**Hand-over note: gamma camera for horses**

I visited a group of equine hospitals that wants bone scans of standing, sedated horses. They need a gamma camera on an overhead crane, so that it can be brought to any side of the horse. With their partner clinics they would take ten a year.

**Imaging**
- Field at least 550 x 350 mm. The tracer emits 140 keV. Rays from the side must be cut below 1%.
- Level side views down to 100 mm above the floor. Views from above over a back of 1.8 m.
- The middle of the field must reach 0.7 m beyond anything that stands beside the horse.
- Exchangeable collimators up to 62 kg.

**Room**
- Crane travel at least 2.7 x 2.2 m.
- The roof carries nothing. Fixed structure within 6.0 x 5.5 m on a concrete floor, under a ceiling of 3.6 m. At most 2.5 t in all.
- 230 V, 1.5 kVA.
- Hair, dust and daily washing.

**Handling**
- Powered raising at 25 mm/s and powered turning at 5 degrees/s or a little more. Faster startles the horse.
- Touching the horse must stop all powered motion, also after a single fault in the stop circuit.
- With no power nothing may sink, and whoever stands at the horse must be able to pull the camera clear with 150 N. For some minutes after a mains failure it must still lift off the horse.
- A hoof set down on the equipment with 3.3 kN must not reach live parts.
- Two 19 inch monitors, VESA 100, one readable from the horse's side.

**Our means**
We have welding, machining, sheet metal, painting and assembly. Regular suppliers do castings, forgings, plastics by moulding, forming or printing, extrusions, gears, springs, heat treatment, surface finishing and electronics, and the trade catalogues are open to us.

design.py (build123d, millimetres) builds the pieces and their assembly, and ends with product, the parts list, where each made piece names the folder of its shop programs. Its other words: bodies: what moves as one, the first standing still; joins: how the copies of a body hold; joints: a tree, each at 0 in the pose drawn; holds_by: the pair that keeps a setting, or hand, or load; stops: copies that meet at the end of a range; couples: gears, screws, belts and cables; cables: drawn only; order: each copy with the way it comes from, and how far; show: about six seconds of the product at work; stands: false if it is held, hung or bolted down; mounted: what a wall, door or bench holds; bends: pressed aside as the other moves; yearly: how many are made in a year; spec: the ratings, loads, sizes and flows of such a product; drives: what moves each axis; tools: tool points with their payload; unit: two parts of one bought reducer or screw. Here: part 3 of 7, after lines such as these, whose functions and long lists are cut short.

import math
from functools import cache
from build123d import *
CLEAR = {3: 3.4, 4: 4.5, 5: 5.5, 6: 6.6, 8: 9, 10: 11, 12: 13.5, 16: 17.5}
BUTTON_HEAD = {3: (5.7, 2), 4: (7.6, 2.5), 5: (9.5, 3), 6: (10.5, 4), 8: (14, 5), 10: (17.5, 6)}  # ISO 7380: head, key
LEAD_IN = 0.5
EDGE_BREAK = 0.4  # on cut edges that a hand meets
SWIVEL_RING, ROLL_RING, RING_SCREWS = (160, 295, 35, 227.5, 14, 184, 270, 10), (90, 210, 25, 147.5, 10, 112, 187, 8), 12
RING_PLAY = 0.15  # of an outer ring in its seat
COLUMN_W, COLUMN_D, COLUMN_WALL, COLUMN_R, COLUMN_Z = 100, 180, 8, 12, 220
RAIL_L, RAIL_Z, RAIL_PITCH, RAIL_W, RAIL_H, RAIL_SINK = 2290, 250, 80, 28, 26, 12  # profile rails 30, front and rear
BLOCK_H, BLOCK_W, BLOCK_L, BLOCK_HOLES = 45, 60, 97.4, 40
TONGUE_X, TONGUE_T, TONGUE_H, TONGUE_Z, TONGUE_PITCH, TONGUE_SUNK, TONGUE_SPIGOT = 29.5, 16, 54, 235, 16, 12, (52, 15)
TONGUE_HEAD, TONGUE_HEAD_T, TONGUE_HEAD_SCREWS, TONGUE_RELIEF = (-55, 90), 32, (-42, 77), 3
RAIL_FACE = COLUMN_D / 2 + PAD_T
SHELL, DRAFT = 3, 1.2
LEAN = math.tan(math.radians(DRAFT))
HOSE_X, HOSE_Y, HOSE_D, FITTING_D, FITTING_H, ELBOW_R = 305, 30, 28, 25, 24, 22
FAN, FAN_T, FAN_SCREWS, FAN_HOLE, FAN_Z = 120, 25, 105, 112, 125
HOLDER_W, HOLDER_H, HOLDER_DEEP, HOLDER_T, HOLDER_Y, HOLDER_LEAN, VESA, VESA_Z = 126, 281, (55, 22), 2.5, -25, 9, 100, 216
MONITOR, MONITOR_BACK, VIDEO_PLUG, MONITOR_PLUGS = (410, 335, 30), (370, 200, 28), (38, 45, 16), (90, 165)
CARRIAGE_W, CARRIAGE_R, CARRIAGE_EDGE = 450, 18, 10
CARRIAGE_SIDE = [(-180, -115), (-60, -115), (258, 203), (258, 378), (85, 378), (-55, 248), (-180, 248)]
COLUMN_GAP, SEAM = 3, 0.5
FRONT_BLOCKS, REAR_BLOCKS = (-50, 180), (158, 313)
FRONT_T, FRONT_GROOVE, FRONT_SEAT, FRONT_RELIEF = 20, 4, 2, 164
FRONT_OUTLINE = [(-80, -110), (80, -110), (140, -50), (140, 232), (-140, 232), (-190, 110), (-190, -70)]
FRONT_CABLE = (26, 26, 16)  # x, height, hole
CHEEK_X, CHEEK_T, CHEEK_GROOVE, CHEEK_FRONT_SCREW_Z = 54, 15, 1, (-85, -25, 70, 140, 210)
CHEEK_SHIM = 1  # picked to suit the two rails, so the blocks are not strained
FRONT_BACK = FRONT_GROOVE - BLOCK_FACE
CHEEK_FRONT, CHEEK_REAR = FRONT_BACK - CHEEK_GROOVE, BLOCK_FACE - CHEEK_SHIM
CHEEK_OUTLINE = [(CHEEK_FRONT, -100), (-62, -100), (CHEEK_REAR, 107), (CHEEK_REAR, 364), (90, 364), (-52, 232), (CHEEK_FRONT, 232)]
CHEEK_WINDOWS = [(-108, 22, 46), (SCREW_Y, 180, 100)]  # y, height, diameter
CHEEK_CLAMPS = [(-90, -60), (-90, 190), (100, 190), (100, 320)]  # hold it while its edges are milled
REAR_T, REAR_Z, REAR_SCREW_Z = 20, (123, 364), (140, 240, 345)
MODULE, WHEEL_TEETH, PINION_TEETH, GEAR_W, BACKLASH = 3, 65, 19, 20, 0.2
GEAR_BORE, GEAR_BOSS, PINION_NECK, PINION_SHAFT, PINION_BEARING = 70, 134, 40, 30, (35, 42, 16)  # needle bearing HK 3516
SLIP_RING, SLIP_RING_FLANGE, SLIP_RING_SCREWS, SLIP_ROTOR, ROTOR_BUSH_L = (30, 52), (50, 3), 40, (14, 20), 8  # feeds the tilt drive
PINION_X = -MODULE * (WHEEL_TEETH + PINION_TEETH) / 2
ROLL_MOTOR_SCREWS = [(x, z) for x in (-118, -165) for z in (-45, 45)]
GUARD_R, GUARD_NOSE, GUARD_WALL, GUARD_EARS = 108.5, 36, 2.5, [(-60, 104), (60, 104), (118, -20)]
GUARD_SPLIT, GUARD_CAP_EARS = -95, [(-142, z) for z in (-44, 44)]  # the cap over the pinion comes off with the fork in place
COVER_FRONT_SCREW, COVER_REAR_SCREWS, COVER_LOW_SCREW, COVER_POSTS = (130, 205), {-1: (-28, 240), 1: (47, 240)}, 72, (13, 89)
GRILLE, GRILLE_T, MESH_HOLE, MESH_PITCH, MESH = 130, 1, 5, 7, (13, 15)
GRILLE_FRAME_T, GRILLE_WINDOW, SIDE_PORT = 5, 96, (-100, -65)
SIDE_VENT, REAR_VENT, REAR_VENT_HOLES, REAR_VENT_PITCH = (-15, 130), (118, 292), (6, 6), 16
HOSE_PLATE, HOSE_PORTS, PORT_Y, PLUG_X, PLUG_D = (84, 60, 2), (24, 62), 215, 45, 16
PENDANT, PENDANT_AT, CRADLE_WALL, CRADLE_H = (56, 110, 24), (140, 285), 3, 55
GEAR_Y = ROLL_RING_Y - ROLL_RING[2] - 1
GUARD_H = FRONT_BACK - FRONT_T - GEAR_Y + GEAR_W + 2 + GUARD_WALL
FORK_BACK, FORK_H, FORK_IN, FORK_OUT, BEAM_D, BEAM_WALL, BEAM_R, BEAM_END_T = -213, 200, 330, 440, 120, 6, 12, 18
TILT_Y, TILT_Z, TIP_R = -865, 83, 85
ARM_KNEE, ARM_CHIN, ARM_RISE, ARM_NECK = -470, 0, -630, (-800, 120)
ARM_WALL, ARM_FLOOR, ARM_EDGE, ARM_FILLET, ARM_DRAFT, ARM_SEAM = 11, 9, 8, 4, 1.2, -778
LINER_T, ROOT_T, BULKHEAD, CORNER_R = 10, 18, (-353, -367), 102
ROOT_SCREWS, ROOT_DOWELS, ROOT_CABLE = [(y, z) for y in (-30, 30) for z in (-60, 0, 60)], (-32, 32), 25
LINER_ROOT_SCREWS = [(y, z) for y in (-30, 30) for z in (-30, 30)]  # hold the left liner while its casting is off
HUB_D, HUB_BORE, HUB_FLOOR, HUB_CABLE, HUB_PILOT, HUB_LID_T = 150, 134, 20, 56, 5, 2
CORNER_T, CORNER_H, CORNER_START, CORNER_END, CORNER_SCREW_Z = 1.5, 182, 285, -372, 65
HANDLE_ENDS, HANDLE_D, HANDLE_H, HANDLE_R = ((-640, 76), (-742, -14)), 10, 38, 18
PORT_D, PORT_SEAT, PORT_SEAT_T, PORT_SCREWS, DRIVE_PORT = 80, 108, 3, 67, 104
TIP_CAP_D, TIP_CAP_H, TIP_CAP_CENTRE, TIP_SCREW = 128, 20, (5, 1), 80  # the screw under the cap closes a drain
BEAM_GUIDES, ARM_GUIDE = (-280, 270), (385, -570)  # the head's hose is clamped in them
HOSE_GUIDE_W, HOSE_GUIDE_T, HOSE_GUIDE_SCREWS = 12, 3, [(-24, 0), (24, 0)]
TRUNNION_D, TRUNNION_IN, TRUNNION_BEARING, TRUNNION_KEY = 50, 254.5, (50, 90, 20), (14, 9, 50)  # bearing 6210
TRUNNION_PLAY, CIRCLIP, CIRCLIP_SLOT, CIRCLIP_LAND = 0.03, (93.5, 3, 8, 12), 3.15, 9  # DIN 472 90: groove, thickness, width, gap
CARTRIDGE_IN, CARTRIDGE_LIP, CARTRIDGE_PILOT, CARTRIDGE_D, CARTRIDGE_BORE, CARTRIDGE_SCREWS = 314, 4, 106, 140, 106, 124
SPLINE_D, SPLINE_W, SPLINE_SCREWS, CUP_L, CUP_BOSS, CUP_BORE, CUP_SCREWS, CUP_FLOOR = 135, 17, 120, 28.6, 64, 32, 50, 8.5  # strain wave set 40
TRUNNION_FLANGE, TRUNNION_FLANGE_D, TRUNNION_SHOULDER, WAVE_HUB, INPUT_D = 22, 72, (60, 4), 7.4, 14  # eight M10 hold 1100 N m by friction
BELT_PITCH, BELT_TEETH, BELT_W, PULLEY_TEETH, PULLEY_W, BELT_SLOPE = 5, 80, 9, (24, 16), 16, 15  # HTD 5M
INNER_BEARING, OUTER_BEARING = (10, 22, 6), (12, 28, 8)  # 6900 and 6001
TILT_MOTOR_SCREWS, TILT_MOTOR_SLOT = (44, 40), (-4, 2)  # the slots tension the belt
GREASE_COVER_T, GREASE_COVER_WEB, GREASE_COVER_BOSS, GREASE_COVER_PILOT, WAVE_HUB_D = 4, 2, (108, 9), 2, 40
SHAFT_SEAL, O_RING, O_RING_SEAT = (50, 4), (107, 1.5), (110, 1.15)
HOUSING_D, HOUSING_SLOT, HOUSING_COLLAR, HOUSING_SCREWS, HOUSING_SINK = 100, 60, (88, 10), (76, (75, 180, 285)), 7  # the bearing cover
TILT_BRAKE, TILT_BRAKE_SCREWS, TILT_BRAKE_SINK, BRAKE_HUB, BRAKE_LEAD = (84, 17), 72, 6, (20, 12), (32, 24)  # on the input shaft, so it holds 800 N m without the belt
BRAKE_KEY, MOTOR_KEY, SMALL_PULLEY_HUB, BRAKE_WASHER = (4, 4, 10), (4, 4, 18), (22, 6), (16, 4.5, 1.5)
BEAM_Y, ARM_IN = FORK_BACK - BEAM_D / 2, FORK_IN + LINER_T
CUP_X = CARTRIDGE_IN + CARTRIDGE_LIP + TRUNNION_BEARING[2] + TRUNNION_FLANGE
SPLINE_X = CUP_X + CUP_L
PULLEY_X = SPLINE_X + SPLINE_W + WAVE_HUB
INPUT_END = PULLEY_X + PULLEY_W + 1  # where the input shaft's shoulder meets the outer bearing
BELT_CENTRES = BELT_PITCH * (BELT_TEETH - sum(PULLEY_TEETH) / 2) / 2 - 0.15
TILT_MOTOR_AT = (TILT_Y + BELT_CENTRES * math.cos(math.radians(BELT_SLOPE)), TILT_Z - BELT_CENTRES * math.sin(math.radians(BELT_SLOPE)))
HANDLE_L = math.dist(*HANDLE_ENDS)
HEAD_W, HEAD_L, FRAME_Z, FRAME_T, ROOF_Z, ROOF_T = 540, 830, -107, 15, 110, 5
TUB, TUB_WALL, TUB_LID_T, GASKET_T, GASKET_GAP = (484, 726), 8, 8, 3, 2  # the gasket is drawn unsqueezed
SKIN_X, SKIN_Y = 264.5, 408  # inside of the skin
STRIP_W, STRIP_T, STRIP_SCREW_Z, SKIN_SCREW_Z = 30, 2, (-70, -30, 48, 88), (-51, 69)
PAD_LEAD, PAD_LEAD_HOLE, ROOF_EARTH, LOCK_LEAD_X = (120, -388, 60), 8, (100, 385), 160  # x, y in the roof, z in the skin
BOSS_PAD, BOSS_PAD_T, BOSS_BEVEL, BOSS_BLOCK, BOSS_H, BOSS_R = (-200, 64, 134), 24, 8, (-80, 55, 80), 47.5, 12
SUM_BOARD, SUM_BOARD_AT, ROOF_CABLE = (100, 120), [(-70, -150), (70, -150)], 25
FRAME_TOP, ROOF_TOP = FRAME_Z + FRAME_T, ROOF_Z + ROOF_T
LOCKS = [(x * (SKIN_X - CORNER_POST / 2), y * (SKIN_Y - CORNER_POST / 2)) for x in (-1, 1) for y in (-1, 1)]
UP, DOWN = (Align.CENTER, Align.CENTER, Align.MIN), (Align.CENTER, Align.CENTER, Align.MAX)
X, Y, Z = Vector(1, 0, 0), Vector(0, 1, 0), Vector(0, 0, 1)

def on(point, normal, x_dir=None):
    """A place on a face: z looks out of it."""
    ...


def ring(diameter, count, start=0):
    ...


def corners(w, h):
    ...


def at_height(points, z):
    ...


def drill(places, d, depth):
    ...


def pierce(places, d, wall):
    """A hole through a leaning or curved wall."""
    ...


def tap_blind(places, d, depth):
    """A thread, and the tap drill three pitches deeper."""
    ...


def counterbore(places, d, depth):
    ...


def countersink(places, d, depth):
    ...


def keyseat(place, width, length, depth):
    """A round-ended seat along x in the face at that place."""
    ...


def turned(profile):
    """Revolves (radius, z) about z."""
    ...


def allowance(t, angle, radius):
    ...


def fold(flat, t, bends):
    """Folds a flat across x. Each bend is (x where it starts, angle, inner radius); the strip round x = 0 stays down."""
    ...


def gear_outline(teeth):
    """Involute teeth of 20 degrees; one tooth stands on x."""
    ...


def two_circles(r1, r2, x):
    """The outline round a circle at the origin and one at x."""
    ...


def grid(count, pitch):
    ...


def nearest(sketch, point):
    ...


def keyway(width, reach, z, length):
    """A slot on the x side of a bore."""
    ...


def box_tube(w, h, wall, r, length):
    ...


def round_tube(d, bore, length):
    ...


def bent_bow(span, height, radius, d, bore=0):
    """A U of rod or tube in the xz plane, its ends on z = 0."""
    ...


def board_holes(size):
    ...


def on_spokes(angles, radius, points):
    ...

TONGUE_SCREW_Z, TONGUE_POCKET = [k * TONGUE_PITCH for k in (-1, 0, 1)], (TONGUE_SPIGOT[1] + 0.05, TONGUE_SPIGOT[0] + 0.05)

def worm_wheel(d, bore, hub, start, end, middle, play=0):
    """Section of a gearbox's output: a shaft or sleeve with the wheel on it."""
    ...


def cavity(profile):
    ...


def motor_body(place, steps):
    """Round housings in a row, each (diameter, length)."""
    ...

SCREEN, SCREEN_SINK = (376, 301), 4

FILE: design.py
def make_monitor():
    """Its back, with the VESA 100 holes, is on z = 0; it looks along -z."""
    back, front = -MONITOR_BACK[2], -MONITOR_BACK[2] - MONITOR[2]
    with BuildPart() as monitor:
        with BuildSketch():
            RectangleRounded(*MONITOR_BACK[:2], 5)
        extrude(amount=back)
        with BuildSketch(Plane.XY.offset(back)):
            RectangleRounded(*MONITOR[:2], 5)
        extrude(amount=front - back)
        with Locations((0, 0, front)):
            Box(SCREEN[0] + 3, SCREEN[1] + 3, SCREEN_SINK, align=UP, mode=Mode.SUBTRACT)
        with BuildSketch(Plane.XY.offset((back + front) / 2)):  # seam of the case
            RectangleRounded(*MONITOR[:2], 5)
            RectangleRounded(MONITOR[0] - 2, MONITOR[1] - 2, 4, mode=Mode.SUBTRACT)
        extrude(amount=1, mode=Mode.SUBTRACT)
        drill(at_height(corners(MONITOR[0] - 30, MONITOR[1] - 30), back), 7, 8)  # wells of its screws
        with Locations((MONITOR_PLUGS[0], -(MONITOR_BACK[1] + VIDEO_PLUG[1]) / 2, back / 2)):
            Box(*VIDEO_PLUG)
        drill(at_height(corners(VESA, VESA), 0), 4, 10)
    return monitor.part


def make_screen():
    with BuildPart() as screen:
        Box(*SCREEN, 2, align=DOWN)
    return screen.part


# ---------------------------------------------------------------- carriage
FRONT_BLOCK_SCREWS = [(x, z + dz) for z in FRONT_BLOCKS for x, dz in corners(BLOCK_HOLES, BLOCK_HOLES)]
REAR_BLOCK_SCREWS = [(x, z + dz) for z in REAR_BLOCKS for x, dz in corners(BLOCK_HOLES, BLOCK_HOLES)]
CHEEK_SCREWS = [(s * (CHEEK_X + CHEEK_T / 2), z) for s in (-1, 1) for z in REAR_SCREW_Z]
CHEEK_FRONT_SCREWS = [(s * (CHEEK_X + CHEEK_T / 2), z) for s in (-1, 1) for z in CHEEK_FRONT_SCREW_Z]
TONGUE_SCREWS, TONGUE_PLATE_SCREWS = [[(TONGUE_X, TONGUE_Z + z) for z in heights] for heights in (TONGUE_SCREW_Z, TONGUE_HEAD_SCREWS)]
FRONT_POSTS = [(s * COVER_FRONT_SCREW[0], COVER_FRONT_SCREW[1]) for s in (-1, 1)]
BLOCK_SCREW_SINK, PINION_KEY, ROLL_MOTOR_L = 11, (8, 7, 80), 100
PINION_FLANGE = FRONT_BACK - GEAR_Y + GEAR_W  # from the pinion's free face to the gear motor's flange
PINION_END, PINION_KEY_Z = PINION_FLANGE + ROLL_MOTOR_L - 2, PINION_FLANGE + 7 + PINION_KEY[2] / 2
SLIP_RING_HOLES = ring(SLIP_RING_SCREWS, 3, 90)
PINION_WASHER = (40, CLEAR[10], 4)


def make_front_plate():
    """Its y is the height, and its z runs toward the fork."""
    with BuildPart() as plate:
        with BuildSketch() as outline:
            Polygon(*FRONT_OUTLINE, align=None)
            fillet(outline.vertices(), 5)
            with Locations(FRONT_CABLE[:2]):
                Circle(FRONT_CABLE[2] / 2, mode=Mode.SUBTRACT)
        extrude(amount=FRONT_T)
        Box(BLOCK_W + 0.4, 600, FRONT_GROOVE, align=UP, mode=Mode.SUBTRACT)
        drill([Pos(0, 0, FRONT_T)], ROLL_RING[1] + RING_PLAY, FRONT_SEAT)
        drill([Pos(0, 0, FRONT_T)], FRONT_RELIEF, FRONT_SEAT + 1)
        with GridLocations(2 * CHEEK_X + CHEEK_T, 1, 2, 1):
            Box(CHEEK_T + 1, 600, CHEEK_GROOVE, align=UP, mode=Mode.SUBTRACT)
        drill([Pos(PINION_X, 0, FRONT_T)], PINION_BEARING[1] - 0.04, FRONT_T)
        drill(at_height(FRONT_BLOCK_SCREWS + CHEEK_FRONT_SCREWS, FRONT_T), CLEAR[8], FRONT_T)
        drill(at_height(FRONT_BLOCK_SCREWS + CHEEK_FRONT_SCREWS, FRONT_T), 15, BLOCK_SCREW_SINK)
        tap_blind(at_height(SLIP_RING_HOLES, FRONT_T - FRONT_SEAT - 1), 4, 8)
        counterbore(at_height(ROLL_MOTOR_SCREWS, FRONT_T), 8, FRONT_T)
        drill(at_height(ring(ROLL_RING[6], RING_SCREWS), FRONT_T), 8, FRONT_T)
        tap_blind(at_height(GUARD_EARS + GUARD_CAP_EARS, FRONT_T), 4, 10)
        tap_blind(at_height(FRONT_POSTS, FRONT_T), 5, 10)
        tap_blind([on((s * COVER_LOW_SCREW, FRONT_OUTLINE[0][1], FRONT_T / 2), -Y) for s in (-1, 1)], 5, 12)
    return plate.part

def cheek_outline(stock=0):
    """With so much to spare on the front and rear edges."""
    with BuildSketch() as outline:
        Polygon(*CHEEK_OUTLINE, align=None)
        if stock:
            with Locations(CHEEK_OUTLINE[2]):
                Rectangle(stock, CHEEK_OUTLINE[3][1] - CHEEK_OUTLINE[2][1], align=Align.MIN)
            with Locations(CHEEK_OUTLINE[0]):
                Rectangle(stock, CHEEK_OUTLINE[-1][1] - CHEEK_OUTLINE[0][1], align=(Align.MAX, Align.MIN))
        for y, z, d in CHEEK_WINDOWS:
            with Locations((y, z)):
                Circle(d / 2, mode=Mode.SUBTRACT)
    return outline.sketch


def make_carriage_cheek():
    with BuildPart() as cheek:
        extrude(cheek_outline(), CHEEK_T)
        drill(at_height(CHEEK_CLAMPS, CHEEK_T), CLEAR[6], CHEEK_T)
        tap_blind([on((CHEEK_REAR, z, CHEEK_T / 2), X) for z in REAR_SCREW_Z], 8, 18)
        tap_blind([on((CHEEK_FRONT, z, CHEEK_T / 2), -X) for z in CHEEK_FRONT_SCREW_Z], 8, 20)
    return cheek.part


def make_cheek_shim():
    with BuildPart() as shim:
        with BuildSketch():
            with Locations((0, sum(REAR_Z) / 2)):
                Rectangle(CHEEK_T, REAR_Z[1] - REAR_Z[0])
            with Locations(*[(0, z) for z in REAR_SCREW_Z]):
                Circle(CLEAR[8] / 2, mode=Mode.SUBTRACT)
        extrude(amount=CHEEK_SHIM)
    return shim.part


def make_rear_plate():
    with BuildPart() as plate:
        with BuildSketch():
            with Locations((0, sum(REAR_Z) / 2)):
                RectangleRounded(2 * (CHEEK_X + CHEEK_T + 5), REAR_Z[1] - REAR_Z[0], 5)
            with Locations((TONGUE_X, TONGUE_Z)):
                Rectangle(TONGUE_T + 0.6, TONGUE_H + 0.6, mode=Mode.SUBTRACT)
        extrude(amount=REAR_T)
        counterbore([on((x, z, 0), -Z) for x, z in REAR_BLOCK_SCREWS], 8, REAR_T)
        drill(at_height(CHEEK_SCREWS, REAR_T), CLEAR[8], REAR_T)
        drill(at_height(TONGUE_PLATE_SCREWS, REAR_T), 10, REAR_T)
        tap_blind([on((x, z, 0), -Z) for x, z in COVER_REAR_SCREWS.values()], 5, 10)
    return plate.part


WHEEL_BACK = [(GEAR_BOSS / 2, GEAR_W), (GEAR_BOSS / 2, GEAR_W + 1), (ROLL_RING[0] / 2 - 0.02, GEAR_W + 1), (ROLL_RING[0] / 2 - 0.02, GEAR_W + 4.5), (ROLL_RING[0] / 2 - 0.52, GEAR_W + 5)]


def make_roll_wheel():
    with BuildPart() as wheel:
        extrude(gear_outline(WHEEL_TEETH), GEAR_W)
        turned([(0, GEAR_W), *WHEEL_BACK, (0, GEAR_W + 5)])
        Hole(GEAR_BORE / 2)
        drill(at_height(ring(ROLL_RING[5], RING_SCREWS), GEAR_W + 1), CLEAR[8], GEAR_W + 1)
    return wheel.part


PINION_PROFILE = [(PINION_NECK / 2, GEAR_W), (PINION_NECK / 2, PINION_FLANGE - FRONT_T - 1), (PINION_BEARING[0] / 2, PINION_FLANGE - FRONT_T - 1), (PINION_BEARING[0] / 2, PINION_FLANGE + 1),
                  (PINION_SHAFT / 2, PINION_FLANGE + 1), (PINION_SHAFT / 2, PINION_END - 1), (PINION_SHAFT / 2 - 1, PINION_END)]


def make_roll_pinion():
    """In one piece with its shaft, which runs in a needle bearing close behind the teeth and is keyed in the gear motor."""
    with BuildPart() as pinion:
        extrude(gear_outline(PINION_TEETH), GEAR_W)
        turned([(0, GEAR_W), *PINION_PROFILE, (0, PINION_END)])
        keyseat(on((PINION_SHAFT / 2, 0, PINION_KEY_Z), X, Z), PINION_KEY[0], PINION_KEY[2], 4)
        tap_blind([Pos(0, 0, PINION_END)], 10, 22)
    return pinion.part


def slip_rotor(play=0):
    r, end = SLIP_ROTOR[0] / 2 + play, SLIP_RING[1] + SLIP_ROTOR[1]
    return [(0, 8 - play), (r + 3, 8 - play), (r + 3, SLIP_RING[1] - 8 + play), (r, SLIP_RING[1] - 8 + play), (r, end), (0, end)]


def make_slip_ring():
    with BuildPart() as stator:
        Cylinder(SLIP_RING_FLANGE[0] / 2, SLIP_RING_FLANGE[1], align=UP)
        Cylinder(SLIP_RING[0] / 2, SLIP_RING[1], align=UP)
        cavity(slip_rotor(0.05))
        drill(at_height(SLIP_RING_HOLES, SLIP_RING_FLANGE[1]), CLEAR[4], SLIP_RING_FLANGE[1])
    return stator.part


def make_slip_rotor():
    with BuildPart() as rotor:
        turned(slip_rotor())
    return rotor.part


ROLL_MOTOR_HOLES = [(x - PINION_X, z) for x, z in ROLL_MOTOR_SCREWS]


def make_roll_gearmotor():
    """Two worm stages with a hollow output and its encoder, and a motor with brake and driver; the flange is on z = 0."""
    with BuildPart() as case:
        with BuildSketch():
            RectangleRounded(106, 120, 10)
        extrude(amount=-ROLL_MOTOR_L)
        motor_body(on((-10, 60, -55), Y), [(60, 15), (72, 100), (66, 35)])
        cavity(worm_wheel(70, 0, 45, -ROLL_MOTOR_L, 0, -40, 0.05))
        drill(at_height(ROLL_MOTOR_HOLES, 0), 8, 16)
    return case.part


def make_roll_shaft():
    with BuildPart() as shaft:
        turned(worm_wheel(70, PINION_SHAFT, 45, -ROLL_MOTOR_L, -1, -40))
        keyway(PINION_KEY[0], PINION_SHAFT / 2 + 3.3, -ROLL_MOTOR_L, ROLL_MOTOR_L)
    return shaft.part


def guard_outline(grow):
    return two_circles(GUARD_R + grow, GUARD_NOSE + grow, PINION_X)


def make_gear_guard(cap):
    ears = GUARD_CAP_EARS if cap else GUARD_EARS
    with BuildPart() as guard:
        extrude(guard_outline(0), GUARD_H)
        fillet(guard.edges().group_by(Axis.Z)[-1], 3)
        for x, y in ears:
            with BuildSketch():
                SlotCenterPoint((0.9 * x, 0.9 * y), (x, y), 14)
            extrude(amount=4)
        extrude(guard_outline(-GUARD_WALL), GUARD_H - GUARD_WALL, mode=Mode.SUBTRACT)
        drill([Pos(0, 0, GUARD_H)], HUB_D + 14, GUARD_WALL)
        drill(at_height(ears, 4), CLEAR[4], 4)
        split(bisect_by=Plane.YZ.offset(GUARD_SPLIT - SEAM * cap), keep=Keep.BOTTOM if cap else Keep.TOP)
    return guard.part


def carriage_body(side, inset):
    """The outside of a cover half, or inset by its wall, the inside."""
    with BuildSketch() as profile:
        Polygon(*CARRIAGE_SIDE, align=None)
        fillet(profile.vertices(), CARRIAGE_R)
        if inset:
            offset(amount=-inset)
    with BuildPart() as body:
        extrude(Plane.YZ.offset(SEAM / 2) * profile.sketch, (CARRIAGE_W - SEAM) / 2 - inset, taper=DRAFT)
        fillet(body.edges().group_by(Axis.X)[-1], CARRIAGE_EDGE - inset)
        if side < 0:
            mirror(about=Plane.YZ, mode=Mode.REPLACE)
    return body.part


def on_cover(x, y, z, out):
    """A place on the cover's wall that passes through y, z at the seam and faces out."""
    out, lean = Vector(0, *out).normalized(), math.copysign(LEAN, x)
    return on(Vector(x, y, z) - out * LEAN * (abs(x) - SEAM / 2), out + X * lean, out * lean - X)


COVER_FRONT, COVER_BOTTOM = CARRIAGE_SIDE[0]
COVER_REAR = CARRIAGE_SIDE[2][0]
on_slope = lambda x: on_cover(x, PORT_Y, COVER_BOTTOM + PORT_Y - CARRIAGE_SIDE[1][0], (1, -1))
HOSE_PLATE_PLACE, PLUG_PLACE = on_slope(-sum(HOSE_PORTS) / 2), on_slope(PLUG_X)
PORT_HOLES = [(s * (HOSE_PORTS[1] - HOSE_PORTS[0]) / 2, 0) for s in (-1, 1)]
GRILLE_PLACES = [on((-CARRIAGE_W / 2, *SIDE_VENT), -X, Y + Z), on_cover(-REAR_VENT[0], COVER_REAR, REAR_VENT[1], (1, 0))]
CRADLE_PLACE = on_cover(PENDANT_AT[0], COVER_REAR, PENDANT_AT[1] - PENDANT[1] / 2, (1, 0))
SIDE_PORT_PLACE = on((-CARRIAGE_W / 2, *SIDE_PORT), -X, -Z)
CRADLE_SCREWS, CRADLE_BACK, VENT_WINDOW = [(0, 14), (0, 40)], 4, (96, 96, 8)
NOTCHES = [(COLUMN_W / 2 + COLUMN_GAP, RAIL_FACE + COLUMN_GAP), (RAIL_W / 2 + COLUMN_GAP, RAIL_FACE + RAIL_H + COLUMN_GAP + 1)]
GUARD_GAP, GUARD_WINDOW_DEEP = 2, 25


def cover_screws(side):
    """Front, rear and lower screw of a half: each goes in square to the frame."""
    (front_x, front_z), (rear_x, rear_z), head = FRONT_POSTS[side > 0], COVER_REAR_SCREWS[side], BUTTON_HEAD[5][0] / 2
    sink = lambda x: LEAN * (abs(x) - head - SEAM / 2)
    return [on((front_x, COVER_FRONT + sink(front_x), front_z), -Y), on((rear_x, COVER_REAR - sink(rear_x), rear_z), Y),
            on((side * COVER_LOW_SCREW, FRONT_BACK - FRONT_T / 2, COVER_BOTTOM + sink(COVER_LOW_SCREW)), -Z)]


def make_carriage_cover(side):
    with BuildPart() as cover:
        add(carriage_body(side, 0))
        add(carriage_body(side, SHELL), mode=Mode.SUBTRACT)
        for x, y in NOTCHES:
            Box(2 * x, 2 * y, 1000, mode=Mode.SUBTRACT)
        extrude(Plane.XZ.offset(-COVER_FRONT) * guard_outline(GUARD_GAP), GUARD_WINDOW_DEEP, both=True, mode=Mode.SUBTRACT)
        pierce(cover_screws(side), CLEAR[5], SHELL)
        if side < 0:
            with BuildSketch(Plane(GRILLE_PLACES[0])):
                RectangleRounded(*VENT_WINDOW)
            extrude(amount=2 * SHELL, both=True, mode=Mode.SUBTRACT)
            pierce([GRILLE_PLACES[1] * Pos(x, y) for x, y in grid(REAR_VENT_HOLES, REAR_VENT_PITCH)], REAR_VENT_PITCH - SHELL, SHELL)  # behind the grille
            pierce([p * Pos(x, y) for p in GRILLE_PLACES for x, y in corners(FAN_SCREWS, FAN_SCREWS)], CLEAR[4], SHELL)
            pierce([HOSE_PLATE_PLACE * Pos(x, y) for x, y in PORT_HOLES] + [SIDE_PORT_PLACE], FITTING_D + 0.5, SHELL)
        else:
            pierce([PLUG_PLACE], PLUG_D + 0.5, SHELL)
            pierce([CRADLE_PLACE * Pos(x, y) for x, y in CRADLE_SCREWS], CLEAR[4], SHELL)
    return cover.part


def make_grille():
    rows = [((i - (MESH[0] - 1) / 2 + j % 2 / 2) * MESH_PITCH, (j - (MESH[1] - 1) / 2) * MESH_PITCH * math.sin(math.radians(60))) for j in range(MESH[1]) for i in range(MESH[0] - j % 2)]
    with BuildPart() as grille:
        with BuildSketch():
            RectangleRounded(GRILLE, GRILLE, 3)
            with Locations(*rows):
                Circle(MESH_HOLE / 2, mode=Mode.SUBTRACT)
            with Locations(*corners(FAN_SCREWS, FAN_SCREWS)):
                Circle(CLEAR[4] / 2, mode=Mode.SUBTRACT)
        extrude(amount=GRILLE_T)
    return grille.part


def make_grille_frame():
    with BuildPart() as frame:
        with BuildSketch():
            RectangleRounded(GRILLE, GRILLE, 3)
            RectangleRounded(GRILLE_WINDOW, GRILLE_WINDOW, 4, mode=Mode.SUBTRACT)
            with Locations(*corners(FAN_SCREWS, FAN_SCREWS)):
                Circle(2.5, mode=Mode.SUBTRACT)
        extrude(amount=GRILLE_FRAME_T)
    return frame.part


def make_hose_plate():
    with BuildPart() as plate:
        with BuildSketch():
            RectangleRounded(*HOSE_PLATE[:2], 4)
            with Locations(*PORT_HOLES):
                Circle(FITTING_D / 2 + 0.25, mode=Mode.SUBTRACT)
        extrude(amount=HOSE_PLATE[2])
    return plate.part


def make_pendant_plug():
    """Round panel socket M16 with the cord's plug in it."""
    with BuildPart() as plug:
        turned([(0, -12), (PLUG_D / 2, -12), (PLUG_D / 2, 0), (11, 0), (11, 16), (9, 16), (9, 36), (5, 44), (0, 44)])
    return plug.part


def make_cradle():
    """The pendant stands on y = 0, and its cord hangs through the slot."""
    width, depth = PENDANT[0] + 0.6, PENDANT[2] + 0.6
    with BuildPart() as cradle:
        with BuildSketch():
            with Locations((0, (CRADLE_H - CRADLE_WALL) / 2)):
                RectangleRounded(width + 2 * CRADLE_WALL, CRADLE_H + CRADLE_WALL, 2)
        extrude(amount=CRADLE_BACK + depth + CRADLE_WALL)
        with Locations((0, 0, CRADLE_BACK)):
            Box(width, CRADLE_H, depth, align=(Align.CENTER, Align.MIN, Align.MIN), mode=Mode.SUBTRACT)
            Box(width - 10, CRADLE_H, 2 * depth, align=(Align.CENTER, Align.MIN, Align.MIN), mode=Mode.SUBTRACT)
            Box(16, CRADLE_H, 2 * depth, align=UP, mode=Mode.SUBTRACT)
        countersink(at_height(CRADLE_SCREWS, CRADLE_BACK), 4, CRADLE_BACK)
    return cradle.part


def make_pendant():
    width, height, depth = PENDANT
    with BuildPart() as pendant:
        with BuildSketch():
            with Locations((0, height / 2)):
                RectangleRounded(width, height, 6)
        extrude(amount=depth)
        with Locations((0, 68, depth)):
            with GridLocations(22, 22, 2, 3):
                Cylinder(5, 5, align=UP)
        motor_body(on((0, 0, depth / 2), -Y), [(12, 18)])
    return pendant.part


def make_pendant_stop():
    with BuildPart() as button:
        turned([(0, 0), (5, 0), (5, 4), (8, 4), (8, 8), (0, 10)])
    return button.part


# ---------------------------------------------------------------- fork
BEAM_HALF, HUB_Y = FORK_IN - BEAM_END_T, GEAR_Y - GEAR_W
HUB_L = HUB_Y - FORK_BACK + BEAM_D + 8
HUB_LID_SCREWS = ring((HUB_D + HUB_BORE) / 2, 4, 45)
CORNER_SCREWS = (CORNER_START + 10, sum(BULKHEAD) / 2)  # x on the beam, y on the arm
ARM_DEEP, ROOT_POCKET, ROOT_DOWEL = FORK_OUT - ARM_IN, 164, (8, 30)
ROOT_HOLES = [(BEAM_Y + y, z) for y, z in ROOT_SCREWS]
TIP = (TILT_Y, TILT_Z)


def make_beam():
    """It runs along z; its x looks up, its y toward the head."""
    with BuildPart() as beam:
        box_tube(FORK_H, BEAM_D, BEAM_WALL, BEAM_R, 2 * BEAM_HALF)
        drill([on((0, BEAM_D / 2, BEAM_HALF), Y)], HUB_D + 0.4, BEAM_D)
        drill([on((FORK_H / 2, y, BEAM_HALF + x), X) for x in BEAM_GUIDES for y, _ in HOSE_GUIDE_SCREWS], 5, BEAM_WALL)
        drill([on((z, -BEAM_D / 2, BEAM_HALF + x), -Y) for x, z in corners(2 * CORNER_SCREWS[0], 2 * CORNER_SCREW_Z)], 4, BEAM_WALL)
        drill([on((0, BEAM_D / 2, BEAM_HALF + s * CORNER_SCREWS[0]), Y) for s in (-1, 1)], CLEAR[6], BEAM_D)  # clamp holes and drains
    return beam.part


def make_beam_end():
    with BuildPart() as end:
        with BuildSketch():
            RectangleRounded(BEAM_D, FORK_H, BEAM_R)
            Circle(ROOT_CABLE / 2, mode=Mode.SUBTRACT)
        extrude(amount=BEAM_END_T)
        drill(at_height(ROOT_SCREWS, BEAM_END_T), 12, BEAM_END_T)
        drill(at_height(LINER_ROOT_SCREWS, BEAM_END_T), 10, BEAM_END_T)
        drill([Pos(0, z, BEAM_END_T) for z in ROOT_DOWELS], ROOT_DOWEL[0] - 0.02, BEAM_END_T)
    return end.part


HUB_PROFILE = [(HUB_CABLE / 2, -HUB_PILOT), (GEAR_BORE / 2 - 0.52, -HUB_PILOT), (GEAR_BORE / 2 - 0.02, 0.5 - HUB_PILOT), (GEAR_BORE / 2 - 0.02, 0), (HUB_D / 2, 0), (HUB_D / 2, HUB_L),
               (HUB_BORE / 2, HUB_L), (HUB_BORE / 2, HUB_FLOOR), (HUB_CABLE / 2, HUB_FLOOR)]


def make_hub():
    with BuildPart() as hub:
        turned(HUB_PROFILE)
        drill(at_height(ring(ROLL_RING[5], RING_SCREWS), HUB_FLOOR), CLEAR[8], HUB_FLOOR)
        drill([on((s * HUB_D / 2, 0, HUB_Y - BEAM_Y), s * X) for s in (-1, 1)], ROOT_CABLE, 20)
        tap_blind(at_height(HUB_LID_SCREWS, HUB_L), 4, 10)
    return hub.part


def make_hub_lid():
    with BuildPart() as lid:
        with BuildSketch():
            Circle(HUB_D / 2 + 2)
            with Locations(*HUB_LID_SCREWS):
                Circle(CLEAR[4] / 2, mode=Mode.SUBTRACT)
        extrude(amount=HUB_LID_T)
    return lid.part


def arm_outline(rear, inset=0, radius=ARM_EDGE):
    """An arm from the side, back to y = rear."""
    knee, chin, rise = (ARM_KNEE, -FORK_H / 2), (TILT_Y - TIP_R, ARM_CHIN), (ARM_RISE, FORK_H / 2)
    with BuildSketch() as outline:
        Polygon(chin, knee, (0, -FORK_H / 2), (0, FORK_H / 2), rise, ARM_NECK, TIP, (TILT_Y - TIP_R, TILT_Z), align=None)
        with Locations(TIP):
            Circle(TIP_R)
        fillet([nearest(outline, knee), nearest(outline, rise)], 100)
        fillet([nearest(outline, chin), nearest(outline, ARM_NECK)], 25)
        if inset:
            offset(amount=-inset)
        split(bisect_by=Plane.YZ.offset(rear), keep=Keep.BOTTOM)
        fillet(outline.vertices().group_by(Axis.X)[-1], radius)
    return outline.sketch


def liner_screws():
    """In the middle of an arm's wall."""
    half, slope = ARM_WALL / 2, (ARM_CHIN + FORK_H / 2) / (ARM_KNEE - TILT_Y + TIP_R)
    rise = (ARM_NECK[1] - FORK_H / 2) / (ARM_RISE - ARM_NECK[0])
    return ([(y, FORK_H / 2 - half) for y in (-385, -490, -600)] + [(-730, FORK_H / 2 + rise * (ARM_RISE + 730) - half * math.hypot(1, rise))]
            + [(TILT_Y + y, TILT_Z + z) for y, z in ring(2 * TIP_R - ARM_WALL, 6)[1:4]]
            + [(y, slope * (ARM_KNEE - y) - FORK_H / 2 + half * math.hypot(1, slope)) for y in (-900, -770, -640, -510)] + [(-385, half - FORK_H / 2)])


def arm_channel():
    with BuildPart() as channel:
        extrude(arm_outline(BULKHEAD[1], ARM_WALL), ARM_DEEP - ARM_FLOOR, taper=ARM_DRAFT)
        fillet(channel.edges().group_by(Axis.Z)[-1], ARM_FILLET)
    return channel.part


def arm_body():
    """Its x is the fork's y, its y the height; the rim is on z = 0."""
    with BuildPart() as pocket:
        with BuildSketch(Plane.XY.offset(ARM_DEEP + 1)):
            with Locations((BULKHEAD[0] + 100, 0)):
                RectangleRounded(200, ROOT_POCKET, ARM_EDGE)
        extrude(amount=ARM_DEEP + 1 - ROOT_T, dir=-Z, taper=ARM_DRAFT)
        fillet(pocket.edges().group_by(Axis.Z)[0], ARM_FILLET)
    with BuildPart() as arm:
        extrude(arm_outline(FORK_BACK + 40), ARM_DEEP + 10, taper=ARM_DRAFT)
        with BuildSketch(Plane.XZ):
            with Locations((FORK_BACK, ARM_DEEP)):
                RectangleRounded(1000, 3 * CORNER_R, CORNER_R, align=Align.MAX)
        extrude(amount=FORK_H, both=True, mode=Mode.INTERSECT)
        outside = [f for f in arm.faces() if f.normal_at().Z > 0.3]
        fillet([e for f in outside for e in f.edges() if e.center().Z > 1 and (abs(e.center().Y) > 1 or e.center().X < ARM_KNEE)], ARM_EDGE)
        add(pocket.part, mode=Mode.SUBTRACT)
    return arm.part


PORT_HOLES_ARM = [(TILT_Y + y, TILT_Z + z) for y, z in corners(PORT_SCREWS, PORT_SCREWS)]
SEAM_GROOVE, ARM_CABLE_X = (2, 0.8), 55
ARM_GUIDE_PLACE = on((ARM_GUIDE[1], FORK_H / 2 - LEAN * (ARM_GUIDE[0] - ARM_IN), ARM_GUIDE[0] - ARM_IN), Y + Z * LEAN, Z - Y * LEAN)


def make_arm(side):
    with BuildPart() as arm:
        add(arm_body())
        add(arm_channel(), mode=Mode.SUBTRACT)
        if side > 0:
            drill([Pos(*TIP, ARM_DEEP)], PORT_D, ARM_FLOOR)
            drill([Pos(*TIP, ARM_DEEP)], PORT_SEAT, PORT_SEAT_T)
            with Locations((*TIP, ARM_DEEP)):
                Cone(PORT_SEAT / 2, PORT_SEAT / 2 + EDGE_BREAK, EDGE_BREAK, align=DOWN, mode=Mode.SUBTRACT)
            drill(at_height(PORT_HOLES_ARM, ARM_DEEP), 4, ARM_FLOOR)
            drill([ARM_GUIDE_PLACE * Pos(*point) for point in HOSE_GUIDE_SCREWS], 5, ARM_WALL + 3)
        else:
            drill([Pos(*TIP, ARM_DEEP)], DRIVE_PORT, ARM_FLOOR)
            drill([Pos(TILT_Y, TILT_Z - TIP_SCREW, ARM_DEEP)], 4, ARM_FLOOR)
        drill(at_height(HANDLE_ENDS, ARM_DEEP), CLEAR[5], ARM_FLOOR)
        tap_blind([Pos(CORNER_SCREWS[1], s * CORNER_SCREW_Z, ARM_DEEP) for s in (-1, 1)], 4, 10)
        with Locations((ARM_SEAM, 0, ARM_DEEP)):
            Box(SEAM_GROOVE[0], 400, SEAM_GROOVE[1], align=DOWN, mode=Mode.SUBTRACT)
        tap_blind([on((y, z, 0), -Z) for y, z in liner_screws()], 5, 14)
        drill(at_height(ROOT_HOLES, ROOT_T), CLEAR[12], ROOT_T)
        drill([Pos(BEAM_Y, 0, ROOT_T)], ROOT_CABLE, ROOT_T)
        drill([Pos(BEAM_Y, z, ROOT_T) for z in ROOT_DOWELS], ROOT_DOWEL[0] + 0.03, ROOT_T)
        pierce([on((BULKHEAD[0] + 1, 0, ARM_CABLE_X), X)], ROOT_CABLE, BULKHEAD[0] - BULKHEAD[1] + 2)
        if side < 0:
            mirror(about=Plane.XY, mode=Mode.REPLACE)
    return arm.part


TILT_MOTOR = Pos(*TILT_MOTOR_AT) * Rot(0, 0, -BELT_SLOPE)
TILT_MOTOR_HOLES = [tuple((TILT_MOTOR * Pos(x, y)).position)[:2] for x, y in corners(*TILT_MOTOR_SCREWS)]
LINER_ROOT_HOLES = [(BEAM_Y + y, z) for y, z in LINER_ROOT_SCREWS]


def tilt_motor_slots():
    with BuildSketch() as slots:
        with Locations(*[TILT_MOTOR * Pos(x + sum(TILT_MOTOR_SLOT) / 2, y) for x, y in corners(*TILT_MOTOR_SCREWS)]):
            SlotCenterToCenter(TILT_MOTOR_SLOT[1] - TILT_MOTOR_SLOT[0], CLEAR[5])
    return slots.sketch


def make_liner(side):
    """The arm's inner plate; the left one carries the tilt motor."""
    with BuildPart() as liner:
        extrude(arm_outline(FORK_BACK), LINER_T)
        drill([Pos(*TIP, LINER_T)], CARTRIDGE_PILOT, LINER_T)
        drill([Pos(TILT_Y + y, TILT_Z + z, LINER_T) for y, z in ring(CARTRIDGE_SCREWS, 8)], CLEAR[6], LINER_T)
        drill(at_height(liner_screws(), LINER_T), CLEAR[5], LINER_T)
        if side < 0:
            extrude(tilt_motor_slots(), LINER_T, mode=Mode.SUBTRACT)
            countersink([on((y, z, 0), -Z) for y, z in LINER_ROOT_HOLES], 10, LINER_T)
        drill(at_height(ROOT_HOLES, LINER_T), CLEAR[12], LINER_T)
        drill([Pos(BEAM_Y, 0, LINER_T)], ROOT_CABLE, LINER_T)
        drill([Pos(BEAM_Y, z, LINER_T) for z in ROOT_DOWELS], ROOT_DOWEL[0] + 0.03, LINER_T)
    return liner.part


def corner_cover_flat():
    """From the beam's back round to the arm's side; the leg on the beam stays down."""
    radius = CORNER_R - 1
    start = FORK_OUT - radius - CORNER_SCREWS[0]
    back = start + allowance(CORNER_T, 90, radius) + FORK_BACK - radius  # less y gives x on the other leg
    with BuildSketch() as flat:
        with Locations(((back - CORNER_END + CORNER_START - CORNER_SCREWS[0]) / 2, 0)):
            RectangleRounded(back - CORNER_END - CORNER_START + CORNER_SCREWS[0], CORNER_H, 4)
        with Locations(*[(x, s * CORNER_SCREW_Z) for x in (0, back - CORNER_SCREWS[1]) for s in (-1, 1)]):
            Circle(CLEAR[4] / 2, mode=Mode.SUBTRACT)
    return flat.sketch, CORNER_T, [(start, 90, radius)]


def make_corner_cover():
    with BuildPart() as cover:
        fold(*corner_cover_flat())
    return cover.part


def make_handle():
    with BuildPart() as handle:
        bent_bow(HANDLE_L, HANDLE_H, HANDLE_R, HANDLE_D)
        tap_blind([on((s * HANDLE_L / 2, 0, 0), -Z) for s in (-1, 1)], 5, 13)
    return handle.part


# On the tilt axis, z is the distance from the fork's middle.
BEARING_X, WAVE_X, PORT_X = CARTRIDGE_IN + CARTRIDGE_LIP, SPLINE_X - 7, FORK_OUT - PORT_SEAT_T
TRUNNION_KEY_X, TRUNNION_SCREW_X, INPUT_KEY = 283, 300, (5, 5, 45)
CIRCLIP_X, JOURNAL_X = BEARING_X + TRUNNION_BEARING[2], SKIN_X + BOSS_H
INPUT_START, INPUT_KEY_X, BELT_X = CUP_X + 8, (WAVE_X + PULLEY_X + PULLEY_W) / 2, PULLEY_X + PULLEY_W - 6.5
INPUT_TIP, BRAKE_KEY_X, MOTOR_KEY_X = FORK_OUT + BRAKE_HUB[1] - 0.5, FORK_OUT + BRAKE_KEY[2] / 2, PULLEY_X + 5
HOUSING_X, COLLAR_X, TIP_CAP_TOP = SPLINE_X + SPLINE_W + GREASE_COVER_BOSS[1], FORK_OUT + HOUSING_COLLAR[1], FORK_OUT + TIP_CAP_H
HOUSING_HOLES = [(p.X, p.Y) for p in on_spokes(HOUSING_SCREWS[1], HOUSING_SCREWS[0] / 2, [(0, 0)])]
TIP_CAP_SCREWS = [on((0, s * TIP_CAP_D / 2, (FORK_OUT + COLLAR_X) / 2), s * Y) for s in (-1, 1)]
CARTRIDGE_PROFILE = [(39, CARTRIDGE_IN), (CARTRIDGE_PILOT / 2 - 1.05, CARTRIDGE_IN), (CARTRIDGE_PILOT / 2 - 0.05, CARTRIDGE_IN + 1), (CARTRIDGE_PILOT / 2 - 0.05, ARM_IN), (CARTRIDGE_D / 2, ARM_IN),
                     (CARTRIDGE_D / 2, SPLINE_X + 3), (SPLINE_D / 2 + 0.01, SPLINE_X + 3), (SPLINE_D / 2 + 0.01, SPLINE_X), (O_RING_SEAT[0] / 2, SPLINE_X),
                     (O_RING_SEAT[0] / 2, SPLINE_X - O_RING_SEAT[1]), (CARTRIDGE_BORE / 2, SPLINE_X - O_RING_SEAT[1]), (CARTRIDGE_BORE / 2, CIRCLIP_X + CIRCLIP_LAND + 1),
                     (TRUNNION_BEARING[1] / 2 + 1, CIRCLIP_X + CIRCLIP_LAND + 1), (TRUNNION_BEARING[1] / 2, CIRCLIP_X + CIRCLIP_LAND), (TRUNNION_BEARING[1] / 2, BEARING_X), (39, BEARING_X)]
TRUNNION_PROFILE = [(0, TRUNNION_IN), (TRUNNION_D / 2 - 1, TRUNNION_IN), ((TRUNNION_D - TRUNNION_PLAY) / 2, TRUNNION_IN + 1), ((TRUNNION_D - TRUNNION_PLAY) / 2, JOURNAL_X + 2), (TRUNNION_D / 2, JOURNAL_X + 3),
                    (TRUNNION_D / 2, CIRCLIP_X), (TRUNNION_SHOULDER[0] / 2, CIRCLIP_X), (TRUNNION_SHOULDER[0] / 2, CIRCLIP_X + TRUNNION_SHOULDER[1]), (TRUNNION_FLANGE_D / 2, CIRCLIP_X + TRUNNION_SHOULDER[1]),
                    (TRUNNION_FLANGE_D / 2, CUP_X - 2), (CUP_BOSS / 2, CUP_X - 2), (CUP_BOSS / 2, CUP_X),
                    (CUP_BORE / 2 - 0.02, CUP_X), (CUP_BORE / 2 - 0.02, INPUT_START - 0.5), (CUP_BORE / 2 - 0.52, INPUT_START), (INNER_BEARING[1] / 2, INPUT_START), (INNER_BEARING[1] / 2, INPUT_START - INNER_BEARING[2]),
                    (8.5, INPUT_START - INNER_BEARING[2]), (8.5, CUP_X), (0, CUP_X)]
INPUT_PROFILE = [(0, INPUT_START - INNER_BEARING[2]), (INNER_BEARING[0] / 2 - 0.4, INPUT_START - INNER_BEARING[2]), (INNER_BEARING[0] / 2, INPUT_START - INNER_BEARING[2] + 0.4), (INNER_BEARING[0] / 2, INPUT_START),
                 (6.5, INPUT_START), (6.5, WAVE_X - 6), (10, WAVE_X - 6), (10, WAVE_X), (INPUT_D / 2, WAVE_X), (INPUT_D / 2, INPUT_END), (OUTER_BEARING[0] / 2, INPUT_END),
                 (OUTER_BEARING[0] / 2, INPUT_TIP - 0.4), (OUTER_BEARING[0] / 2 - 0.4, INPUT_TIP), (0, INPUT_TIP)]
BEARING_COVER_PROFILE = [(HOUSING_SLOT / 2, HOUSING_X), (HOUSING_D / 2 - 0.55, HOUSING_X), (HOUSING_D / 2 - 0.05, HOUSING_X + 0.5), (HOUSING_D / 2 - 0.05, COLLAR_X), (HOUSING_COLLAR[0] / 2, COLLAR_X),
                         (HOUSING_COLLAR[0] / 2, FORK_OUT), (11.5, FORK_OUT), (11.5, INPUT_END + OUTER_BEARING[2]), (OUTER_BEARING[1] / 2, INPUT_END + OUTER_BEARING[2]), (OUTER_BEARING[1] / 2, INPUT_END),
                         (HOUSING_SLOT / 2, INPUT_END)]
TIP_CAP_PROFILE = [(HOUSING_D / 2 + 0.1, FORK_OUT), (TIP_CAP_D / 2, FORK_OUT), (TIP_CAP_D / 2, TIP_CAP_TOP - 6), (TIP_CAP_D / 2 - 6, TIP_CAP_TOP), (0, TIP_CAP_TOP), (0, TIP_CAP_TOP - 2.5),
                   (HOUSING_COLLAR[0] / 2, TIP_CAP_TOP - 2.5), (HOUSING_D / 2 + 0.1, COLLAR_X + 1)]

def make_cartridge():
    with BuildPart() as cartridge:
        turned(CARTRIDGE_PROFILE)
        drill([Pos(0, 0, CIRCLIP_X + CIRCLIP_SLOT)], CIRCLIP[0], CIRCLIP_SLOT)
        tap_blind([on((x, y, ARM_IN), -Z) for x, y in ring(CARTRIDGE_SCREWS, 8)], 6, 13)
        tap_blind(at_height(ring(SPLINE_SCREWS, 12), SPLINE_X), 6, 17)
    return cartridge.part


def make_trunnion():
    with BuildPart() as trunnion:
        turned(TRUNNION_PROFILE)
        for way in (-Y, Y):
            keyseat(on(way * TRUNNION_D / 2 + Z * TRUNNION_KEY_X, way, Z), TRUNNION_KEY[0], TRUNNION_KEY[2], 5.5)
        tap_blind([on((-TRUNNION_D / 2, 0, TRUNNION_SCREW_X), -X)], 10, 20)
        tap_blind(at_height(ring(CUP_SCREWS, 8), CUP_X), 10, 14)
    return trunnion.part


def make_input_shaft():
    with BuildPart() as shaft:
        turned(INPUT_PROFILE)
        keyseat(on((INPUT_D / 2, 0, INPUT_KEY_X), X, Z), INPUT_KEY[0], INPUT_KEY[2], 3)
        keyseat(on((OUTER_BEARING[0] / 2, 0, BRAKE_KEY_X), X, Z), BRAKE_KEY[0], BRAKE_KEY[2], 2.5)
        tap_blind([Pos(0, 0, INPUT_TIP)], 4, 10)
    return shaft.part


def make_bearing_cover():
    """It is centred by the grease cover, and that by the circular spline, so the wave generator runs true. The belt leaves along x."""
    with BuildPart() as cover:
        turned(BEARING_COVER_PROFILE)
        with Locations((0, 0, INPUT_END)):
            Box(HOUSING_D, HOUSING_SLOT, INPUT_END - HOUSING_X, align=(Align.MIN, Align.CENTER, Align.MAX), mode=Mode.SUBTRACT)
        drill(at_height(HOUSING_HOLES, FORK_OUT), CLEAR[5], FORK_OUT - HOUSING_X)
        drill(at_height(HOUSING_HOLES, FORK_OUT), 10, HOUSING_SINK)
        tap_blind(at_height(ring(TILT_BRAKE_SCREWS, 3), FORK_OUT), 4, 6.5)
        drill([Pos(*BRAKE_LEAD, FORK_OUT)], 5, FORK_OUT - INPUT_END)
    return cover.part


def brake_disc(bore, start, end, play=0):
    r = BRAKE_HUB[0] / 2 + play
    return [(bore / 2, start), (r, start), (r, 3 - play), (28 + play, 3 - play), (28 + play, 7 + play), (r, 7 + play), (r, end), (bore / 2, end)]


def make_tilt_brake():
    """Springs clamp its disc, and a coil frees it."""
    with BuildPart() as brake:
        Cylinder(TILT_BRAKE[0] / 2, TILT_BRAKE[1], align=UP)
        cavity(brake_disc(0, 0, TILT_BRAKE[1], 0.05))
        drill(at_height(ring(TILT_BRAKE_SCREWS, 3), TILT_BRAKE[1]), CLEAR[4], TILT_BRAKE[1])
        drill(at_height(ring(TILT_BRAKE_SCREWS, 3), TILT_BRAKE[1]), 8, TILT_BRAKE_SINK)
    return brake.part


def make_tilt_brake_disc():
    start = INPUT_END + OUTER_BEARING[2] - FORK_OUT
    with BuildPart() as disc:
        turned(brake_disc(OUTER_BEARING[0], start, BRAKE_HUB[1]))
        keyway(BRAKE_KEY[0], OUTER_BEARING[0] / 2 + 1.8, start, BRAKE_HUB[1] - start)
    return disc.part


def make_tip_cap():
    with BuildPart() as cap:
        turned(TIP_CAP_PROFILE)
        drill([Pos(0, 0, TIP_CAP_TOP)], *TIP_CAP_CENTRE)
        drill(TIP_CAP_SCREWS, 4, (TIP_CAP_D - HOUSING_D) / 2 + 1)
    return cap.part


def make_port_cover():
    with BuildPart() as cover:
        with BuildSketch():
            Circle(PORT_SEAT / 2 - 0.5)
            with Locations(*corners(PORT_SCREWS, PORT_SCREWS)):
                Circle(CLEAR[4] / 2, mode=Mode.SUBTRACT)
        extrude(amount=PORT_SEAT_T)
    return cover.part


def make_circular_spline():
    with BuildPart() as spline:
        round_tube(SPLINE_D, 102.2, SPLINE_W)
        drill(at_height(ring(SPLINE_SCREWS, 12), SPLINE_W), CLEAR[6], SPLINE_W)
    return spline.part


GREASE_COVER_TOP, SEAL_FLOOR = GREASE_COVER_BOSS[1] + GREASE_COVER_PILOT, GREASE_COVER_WEB + SHAFT_SEAL[1]
GREASE_COVER_PROFILE = [(SPLINE_D / 2 + 0.01, -3), (CARTRIDGE_D / 2, -3), (CARTRIDGE_D / 2, GREASE_COVER_T), (GREASE_COVER_BOSS[0] / 2, GREASE_COVER_T), (GREASE_COVER_BOSS[0] / 2, GREASE_COVER_TOP),
                        (HOUSING_D / 2, GREASE_COVER_TOP), (HOUSING_D / 2, GREASE_COVER_BOSS[1]), (WAVE_HUB_D / 2 + 0.5, GREASE_COVER_BOSS[1]), (WAVE_HUB_D / 2 + 0.5, SEAL_FLOOR),
                        (SHAFT_SEAL[0] / 2, SEAL_FLOOR), (SHAFT_SEAL[0] / 2, GREASE_COVER_WEB + LEAD_IN), (SHAFT_SEAL[0] / 2 + LEAD_IN, GREASE_COVER_WEB), (CARTRIDGE_BORE / 2, GREASE_COVER_WEB),
                        (CARTRIDGE_BORE / 2, O_RING_SEAT[1]), (O_RING_SEAT[0] / 2, O_RING_SEAT[1]), (O_RING_SEAT[0] / 2, 0), (SPLINE_D / 2 + 0.01, 0)]


def make_grease_cover():
    """Keeps the gear's grease off the belt, and carries the bearing cover. Its x looks toward the motor."""
    with BuildPart() as cover:
        turned(GREASE_COVER_PROFILE)
        drill(at_height(ring(SPLINE_SCREWS, 12, BELT_SLOPE), GREASE_COVER_T), CLEAR[6], GREASE_COVER_T)
        drill(at_height(HOUSING_HOLES, GREASE_COVER_BOSS[1]), 5, GREASE_COVER_BOSS[1])
    return cover.part


def make_shaft_seal():
    """Its open side, on z = 0, looks at the grease; the lip is drawn 0.2 into the hub."""
    r, (d, width) = WAVE_HUB_D / 2, SHAFT_SEAL
    with BuildPart() as seal:
        turned([(d / 2, 0), (d / 2, width), (r + 1, width), (r - 0.2, 1), (r + 0.4, 0.3), (r + 1.2, 0.6), (r + 2, width - 1.3), (d / 2 - 1.4, width - 1.3), (d / 2 - 1.4, 0)])
    return seal.part


def make_o_ring():
    with BuildPart() as o_ring:
        Torus(sum(O_RING) / 2, O_RING[1] / 2)
    return o_ring.part


def make_flexspline():
    with BuildPart() as cup:
        turned([(CUP_BORE / 2, 0), (51, 0), (51, CUP_L + SPLINE_W), (50.1, CUP_L + SPLINE_W), (50.1, 1), (CUP_BOSS / 2, 1), (CUP_BOSS / 2, CUP_FLOOR), (CUP_BORE / 2, CUP_FLOOR)])
        drill(at_height(ring(CUP_SCREWS, 8), CUP_FLOOR), CLEAR[10], CUP_FLOOR)
    return cup.part


def make_wave_generator():
    with BuildPart() as generator:
        round_tube(WAVE_HUB_D, INPUT_D, PULLEY_X - WAVE_X)
        chamfer(generator.edges().group_by(Axis.Z)[-1].sort_by(SortBy.RADIUS)[-1], 2 * LEAD_IN)  # leads the seal's lip on
        with Locations((0, 0, SPLINE_X - WAVE_X + 1)):
            round_tube(100.1, INPUT_D, SPLINE_W - 2)
        keyway(INPUT_KEY[0], INPUT_D / 2 + 2.3, 0, PULLEY_X - WAVE_X)
    return generator.part


PULLEY_R = [teeth * BELT_PITCH / (2 * math.pi) - 0.57 for teeth in PULLEY_TEETH]
MOTOR_SHAFT_D, PULLEY_SCREW_Z = 12, -1.5


def make_pulley(large):
    """Flanged. It is drawn at the tips of its teeth"""
    r, bore, middle = PULLEY_R[not large], INPUT_D if large else MOTOR_SHAFT_D, BELT_X - PULLEY_X
    with BuildPart() as pulley:
        turned([(bore / 2, 0), (r - 2, 0), (r - 2, middle - 6.5), (r + 3, middle - 6.5), (r + 3, middle - 5.5), (r, middle - 5.5), (r, middle + 5.5), (r + 3, middle + 5.5), (r + 3, PULLEY_W), (bore / 2, PULLEY_W)])
        if large:
            keyway(INPUT_KEY[0], INPUT_D / 2 + 2.3, 0, PULLEY_W)
        else:
            with Locations((0, 0, -SMALL_PULLEY_HUB[1])):
                round_tube(SMALL_PULLEY_HUB[0], bore, SMALL_PULLEY_HUB[1] + middle - 6.5)
            keyway(MOTOR_KEY[0], bore / 2 + 1.8, -SMALL_PULLEY_HUB[1], SMALL_PULLEY_HUB[1] + PULLEY_W)
            drill([on((0, SMALL_PULLEY_HUB[0] / 2, PULLEY_SCREW_Z), Y)], 4, SMALL_PULLEY_HUB[0] / 2)
    return pulley.part


def make_belt():
    with BuildPart() as belt:
        extrude(two_circles(PULLEY_R[0] + 1.7, PULLEY_R[1] + 1.7, BELT_CENTRES), BELT_W / 2, both=True)
        extrude(two_circles(*PULLEY_R, BELT_CENTRES), BELT_W / 2, both=True, mode=Mode.SUBTRACT)
    return belt.part


def make_tilt_gearmotor():
    """Worm gearbox, and along x the motor with brake and driver; its foot is on z = 0."""
    with BuildPart() as case:
        with BuildSketch():
            RectangleRounded(66, 76, 8)
        extrude(amount=66)
        motor_body(on((33, 8, 34), X), [(50, 12), (62, 110), (56, 45)])
        cavity(worm_wheel(36, 0, MOTOR_SHAFT_D, 12, 66, 34, 0.05))
        drill([on((x, y, 0), -Z) for x, y in corners(*TILT_MOTOR_SCREWS)], 5, 12)
    return case.part


def make_tilt_shaft():
    end = PULLEY_X + PULLEY_W - ARM_IN
    with BuildPart() as shaft:
        turned(worm_wheel(36, 0, MOTOR_SHAFT_D, 13, end, 34))
        keyseat(on((MOTOR_SHAFT_D / 2, 0, MOTOR_KEY_X - ARM_IN), X, Z), MOTOR_KEY[0], MOTOR_KEY[2], 2.5)
    return shaft.part


ENCODER_FLANGE = 5


def make_encoder_stator():
    with BuildPart() as stator:
        turned([(35, 3.5 - CUP_L), (50, 3.5 - CUP_L), (50, 0), (SPLINE_D / 2, 0), (SPLINE_D / 2, ENCODER_FLANGE), (45, ENCODER_FLANGE), (45, 12 - CUP_L), (35, 12 - CUP_L)])
        drill(at_height(ring(SPLINE_SCREWS, 4), ENCODER_FLANGE), CLEAR[6], ENCODER_FLANGE)
    return stator.part


def make_encoder_rotor():
    with BuildPart() as rotor:
        turned([(CUP_BORE / 2, 0), (48, 0), (48, 3), (CUP_BOSS / 2, 3), (CUP_BOSS / 2, CUP_FLOOR), (CUP_BORE / 2, CUP_FLOOR)])
        drill(at_height(ring(CUP_SCREWS, 4), CUP_FLOOR), CLEAR[10], CUP_FLOOR)
    return rotor.part


# ---------------------------------------------------------------- head
WALL_Z, PAD_SCREW_X, SKIN_R = (FRAME_TOP + ROOF_Z) / 2, 24, 4
ROOF_CABLES = [(x, 0) for x, _ in SUM_BOARD_AT]
SUM_POSTS = [(x + u, y + v) for x, y in SUM_BOARD_AT for u, v in board_holes(SUM_BOARD)]
END_SCREWS = [(x, z) for x in (PAD_SCREW_X, LOCKS[-1][0]) for z in SKIN_SCREW_Z]
PAD_LEADS = [(s * PAD_LEAD[0], PAD_LEAD[1]) for s in (-1, 1)]
LOCK_LEADS = corners(2 * LOCK_LEAD_X, -2 * PAD_LEAD[1])


def head_frame_outline():
    with BuildSketch() as outline:
        RectangleRounded(HEAD_W, HEAD_L, 8)
        RectangleRounded(*TUB, 12, mode=Mode.SUBTRACT)
    return outline.sketch
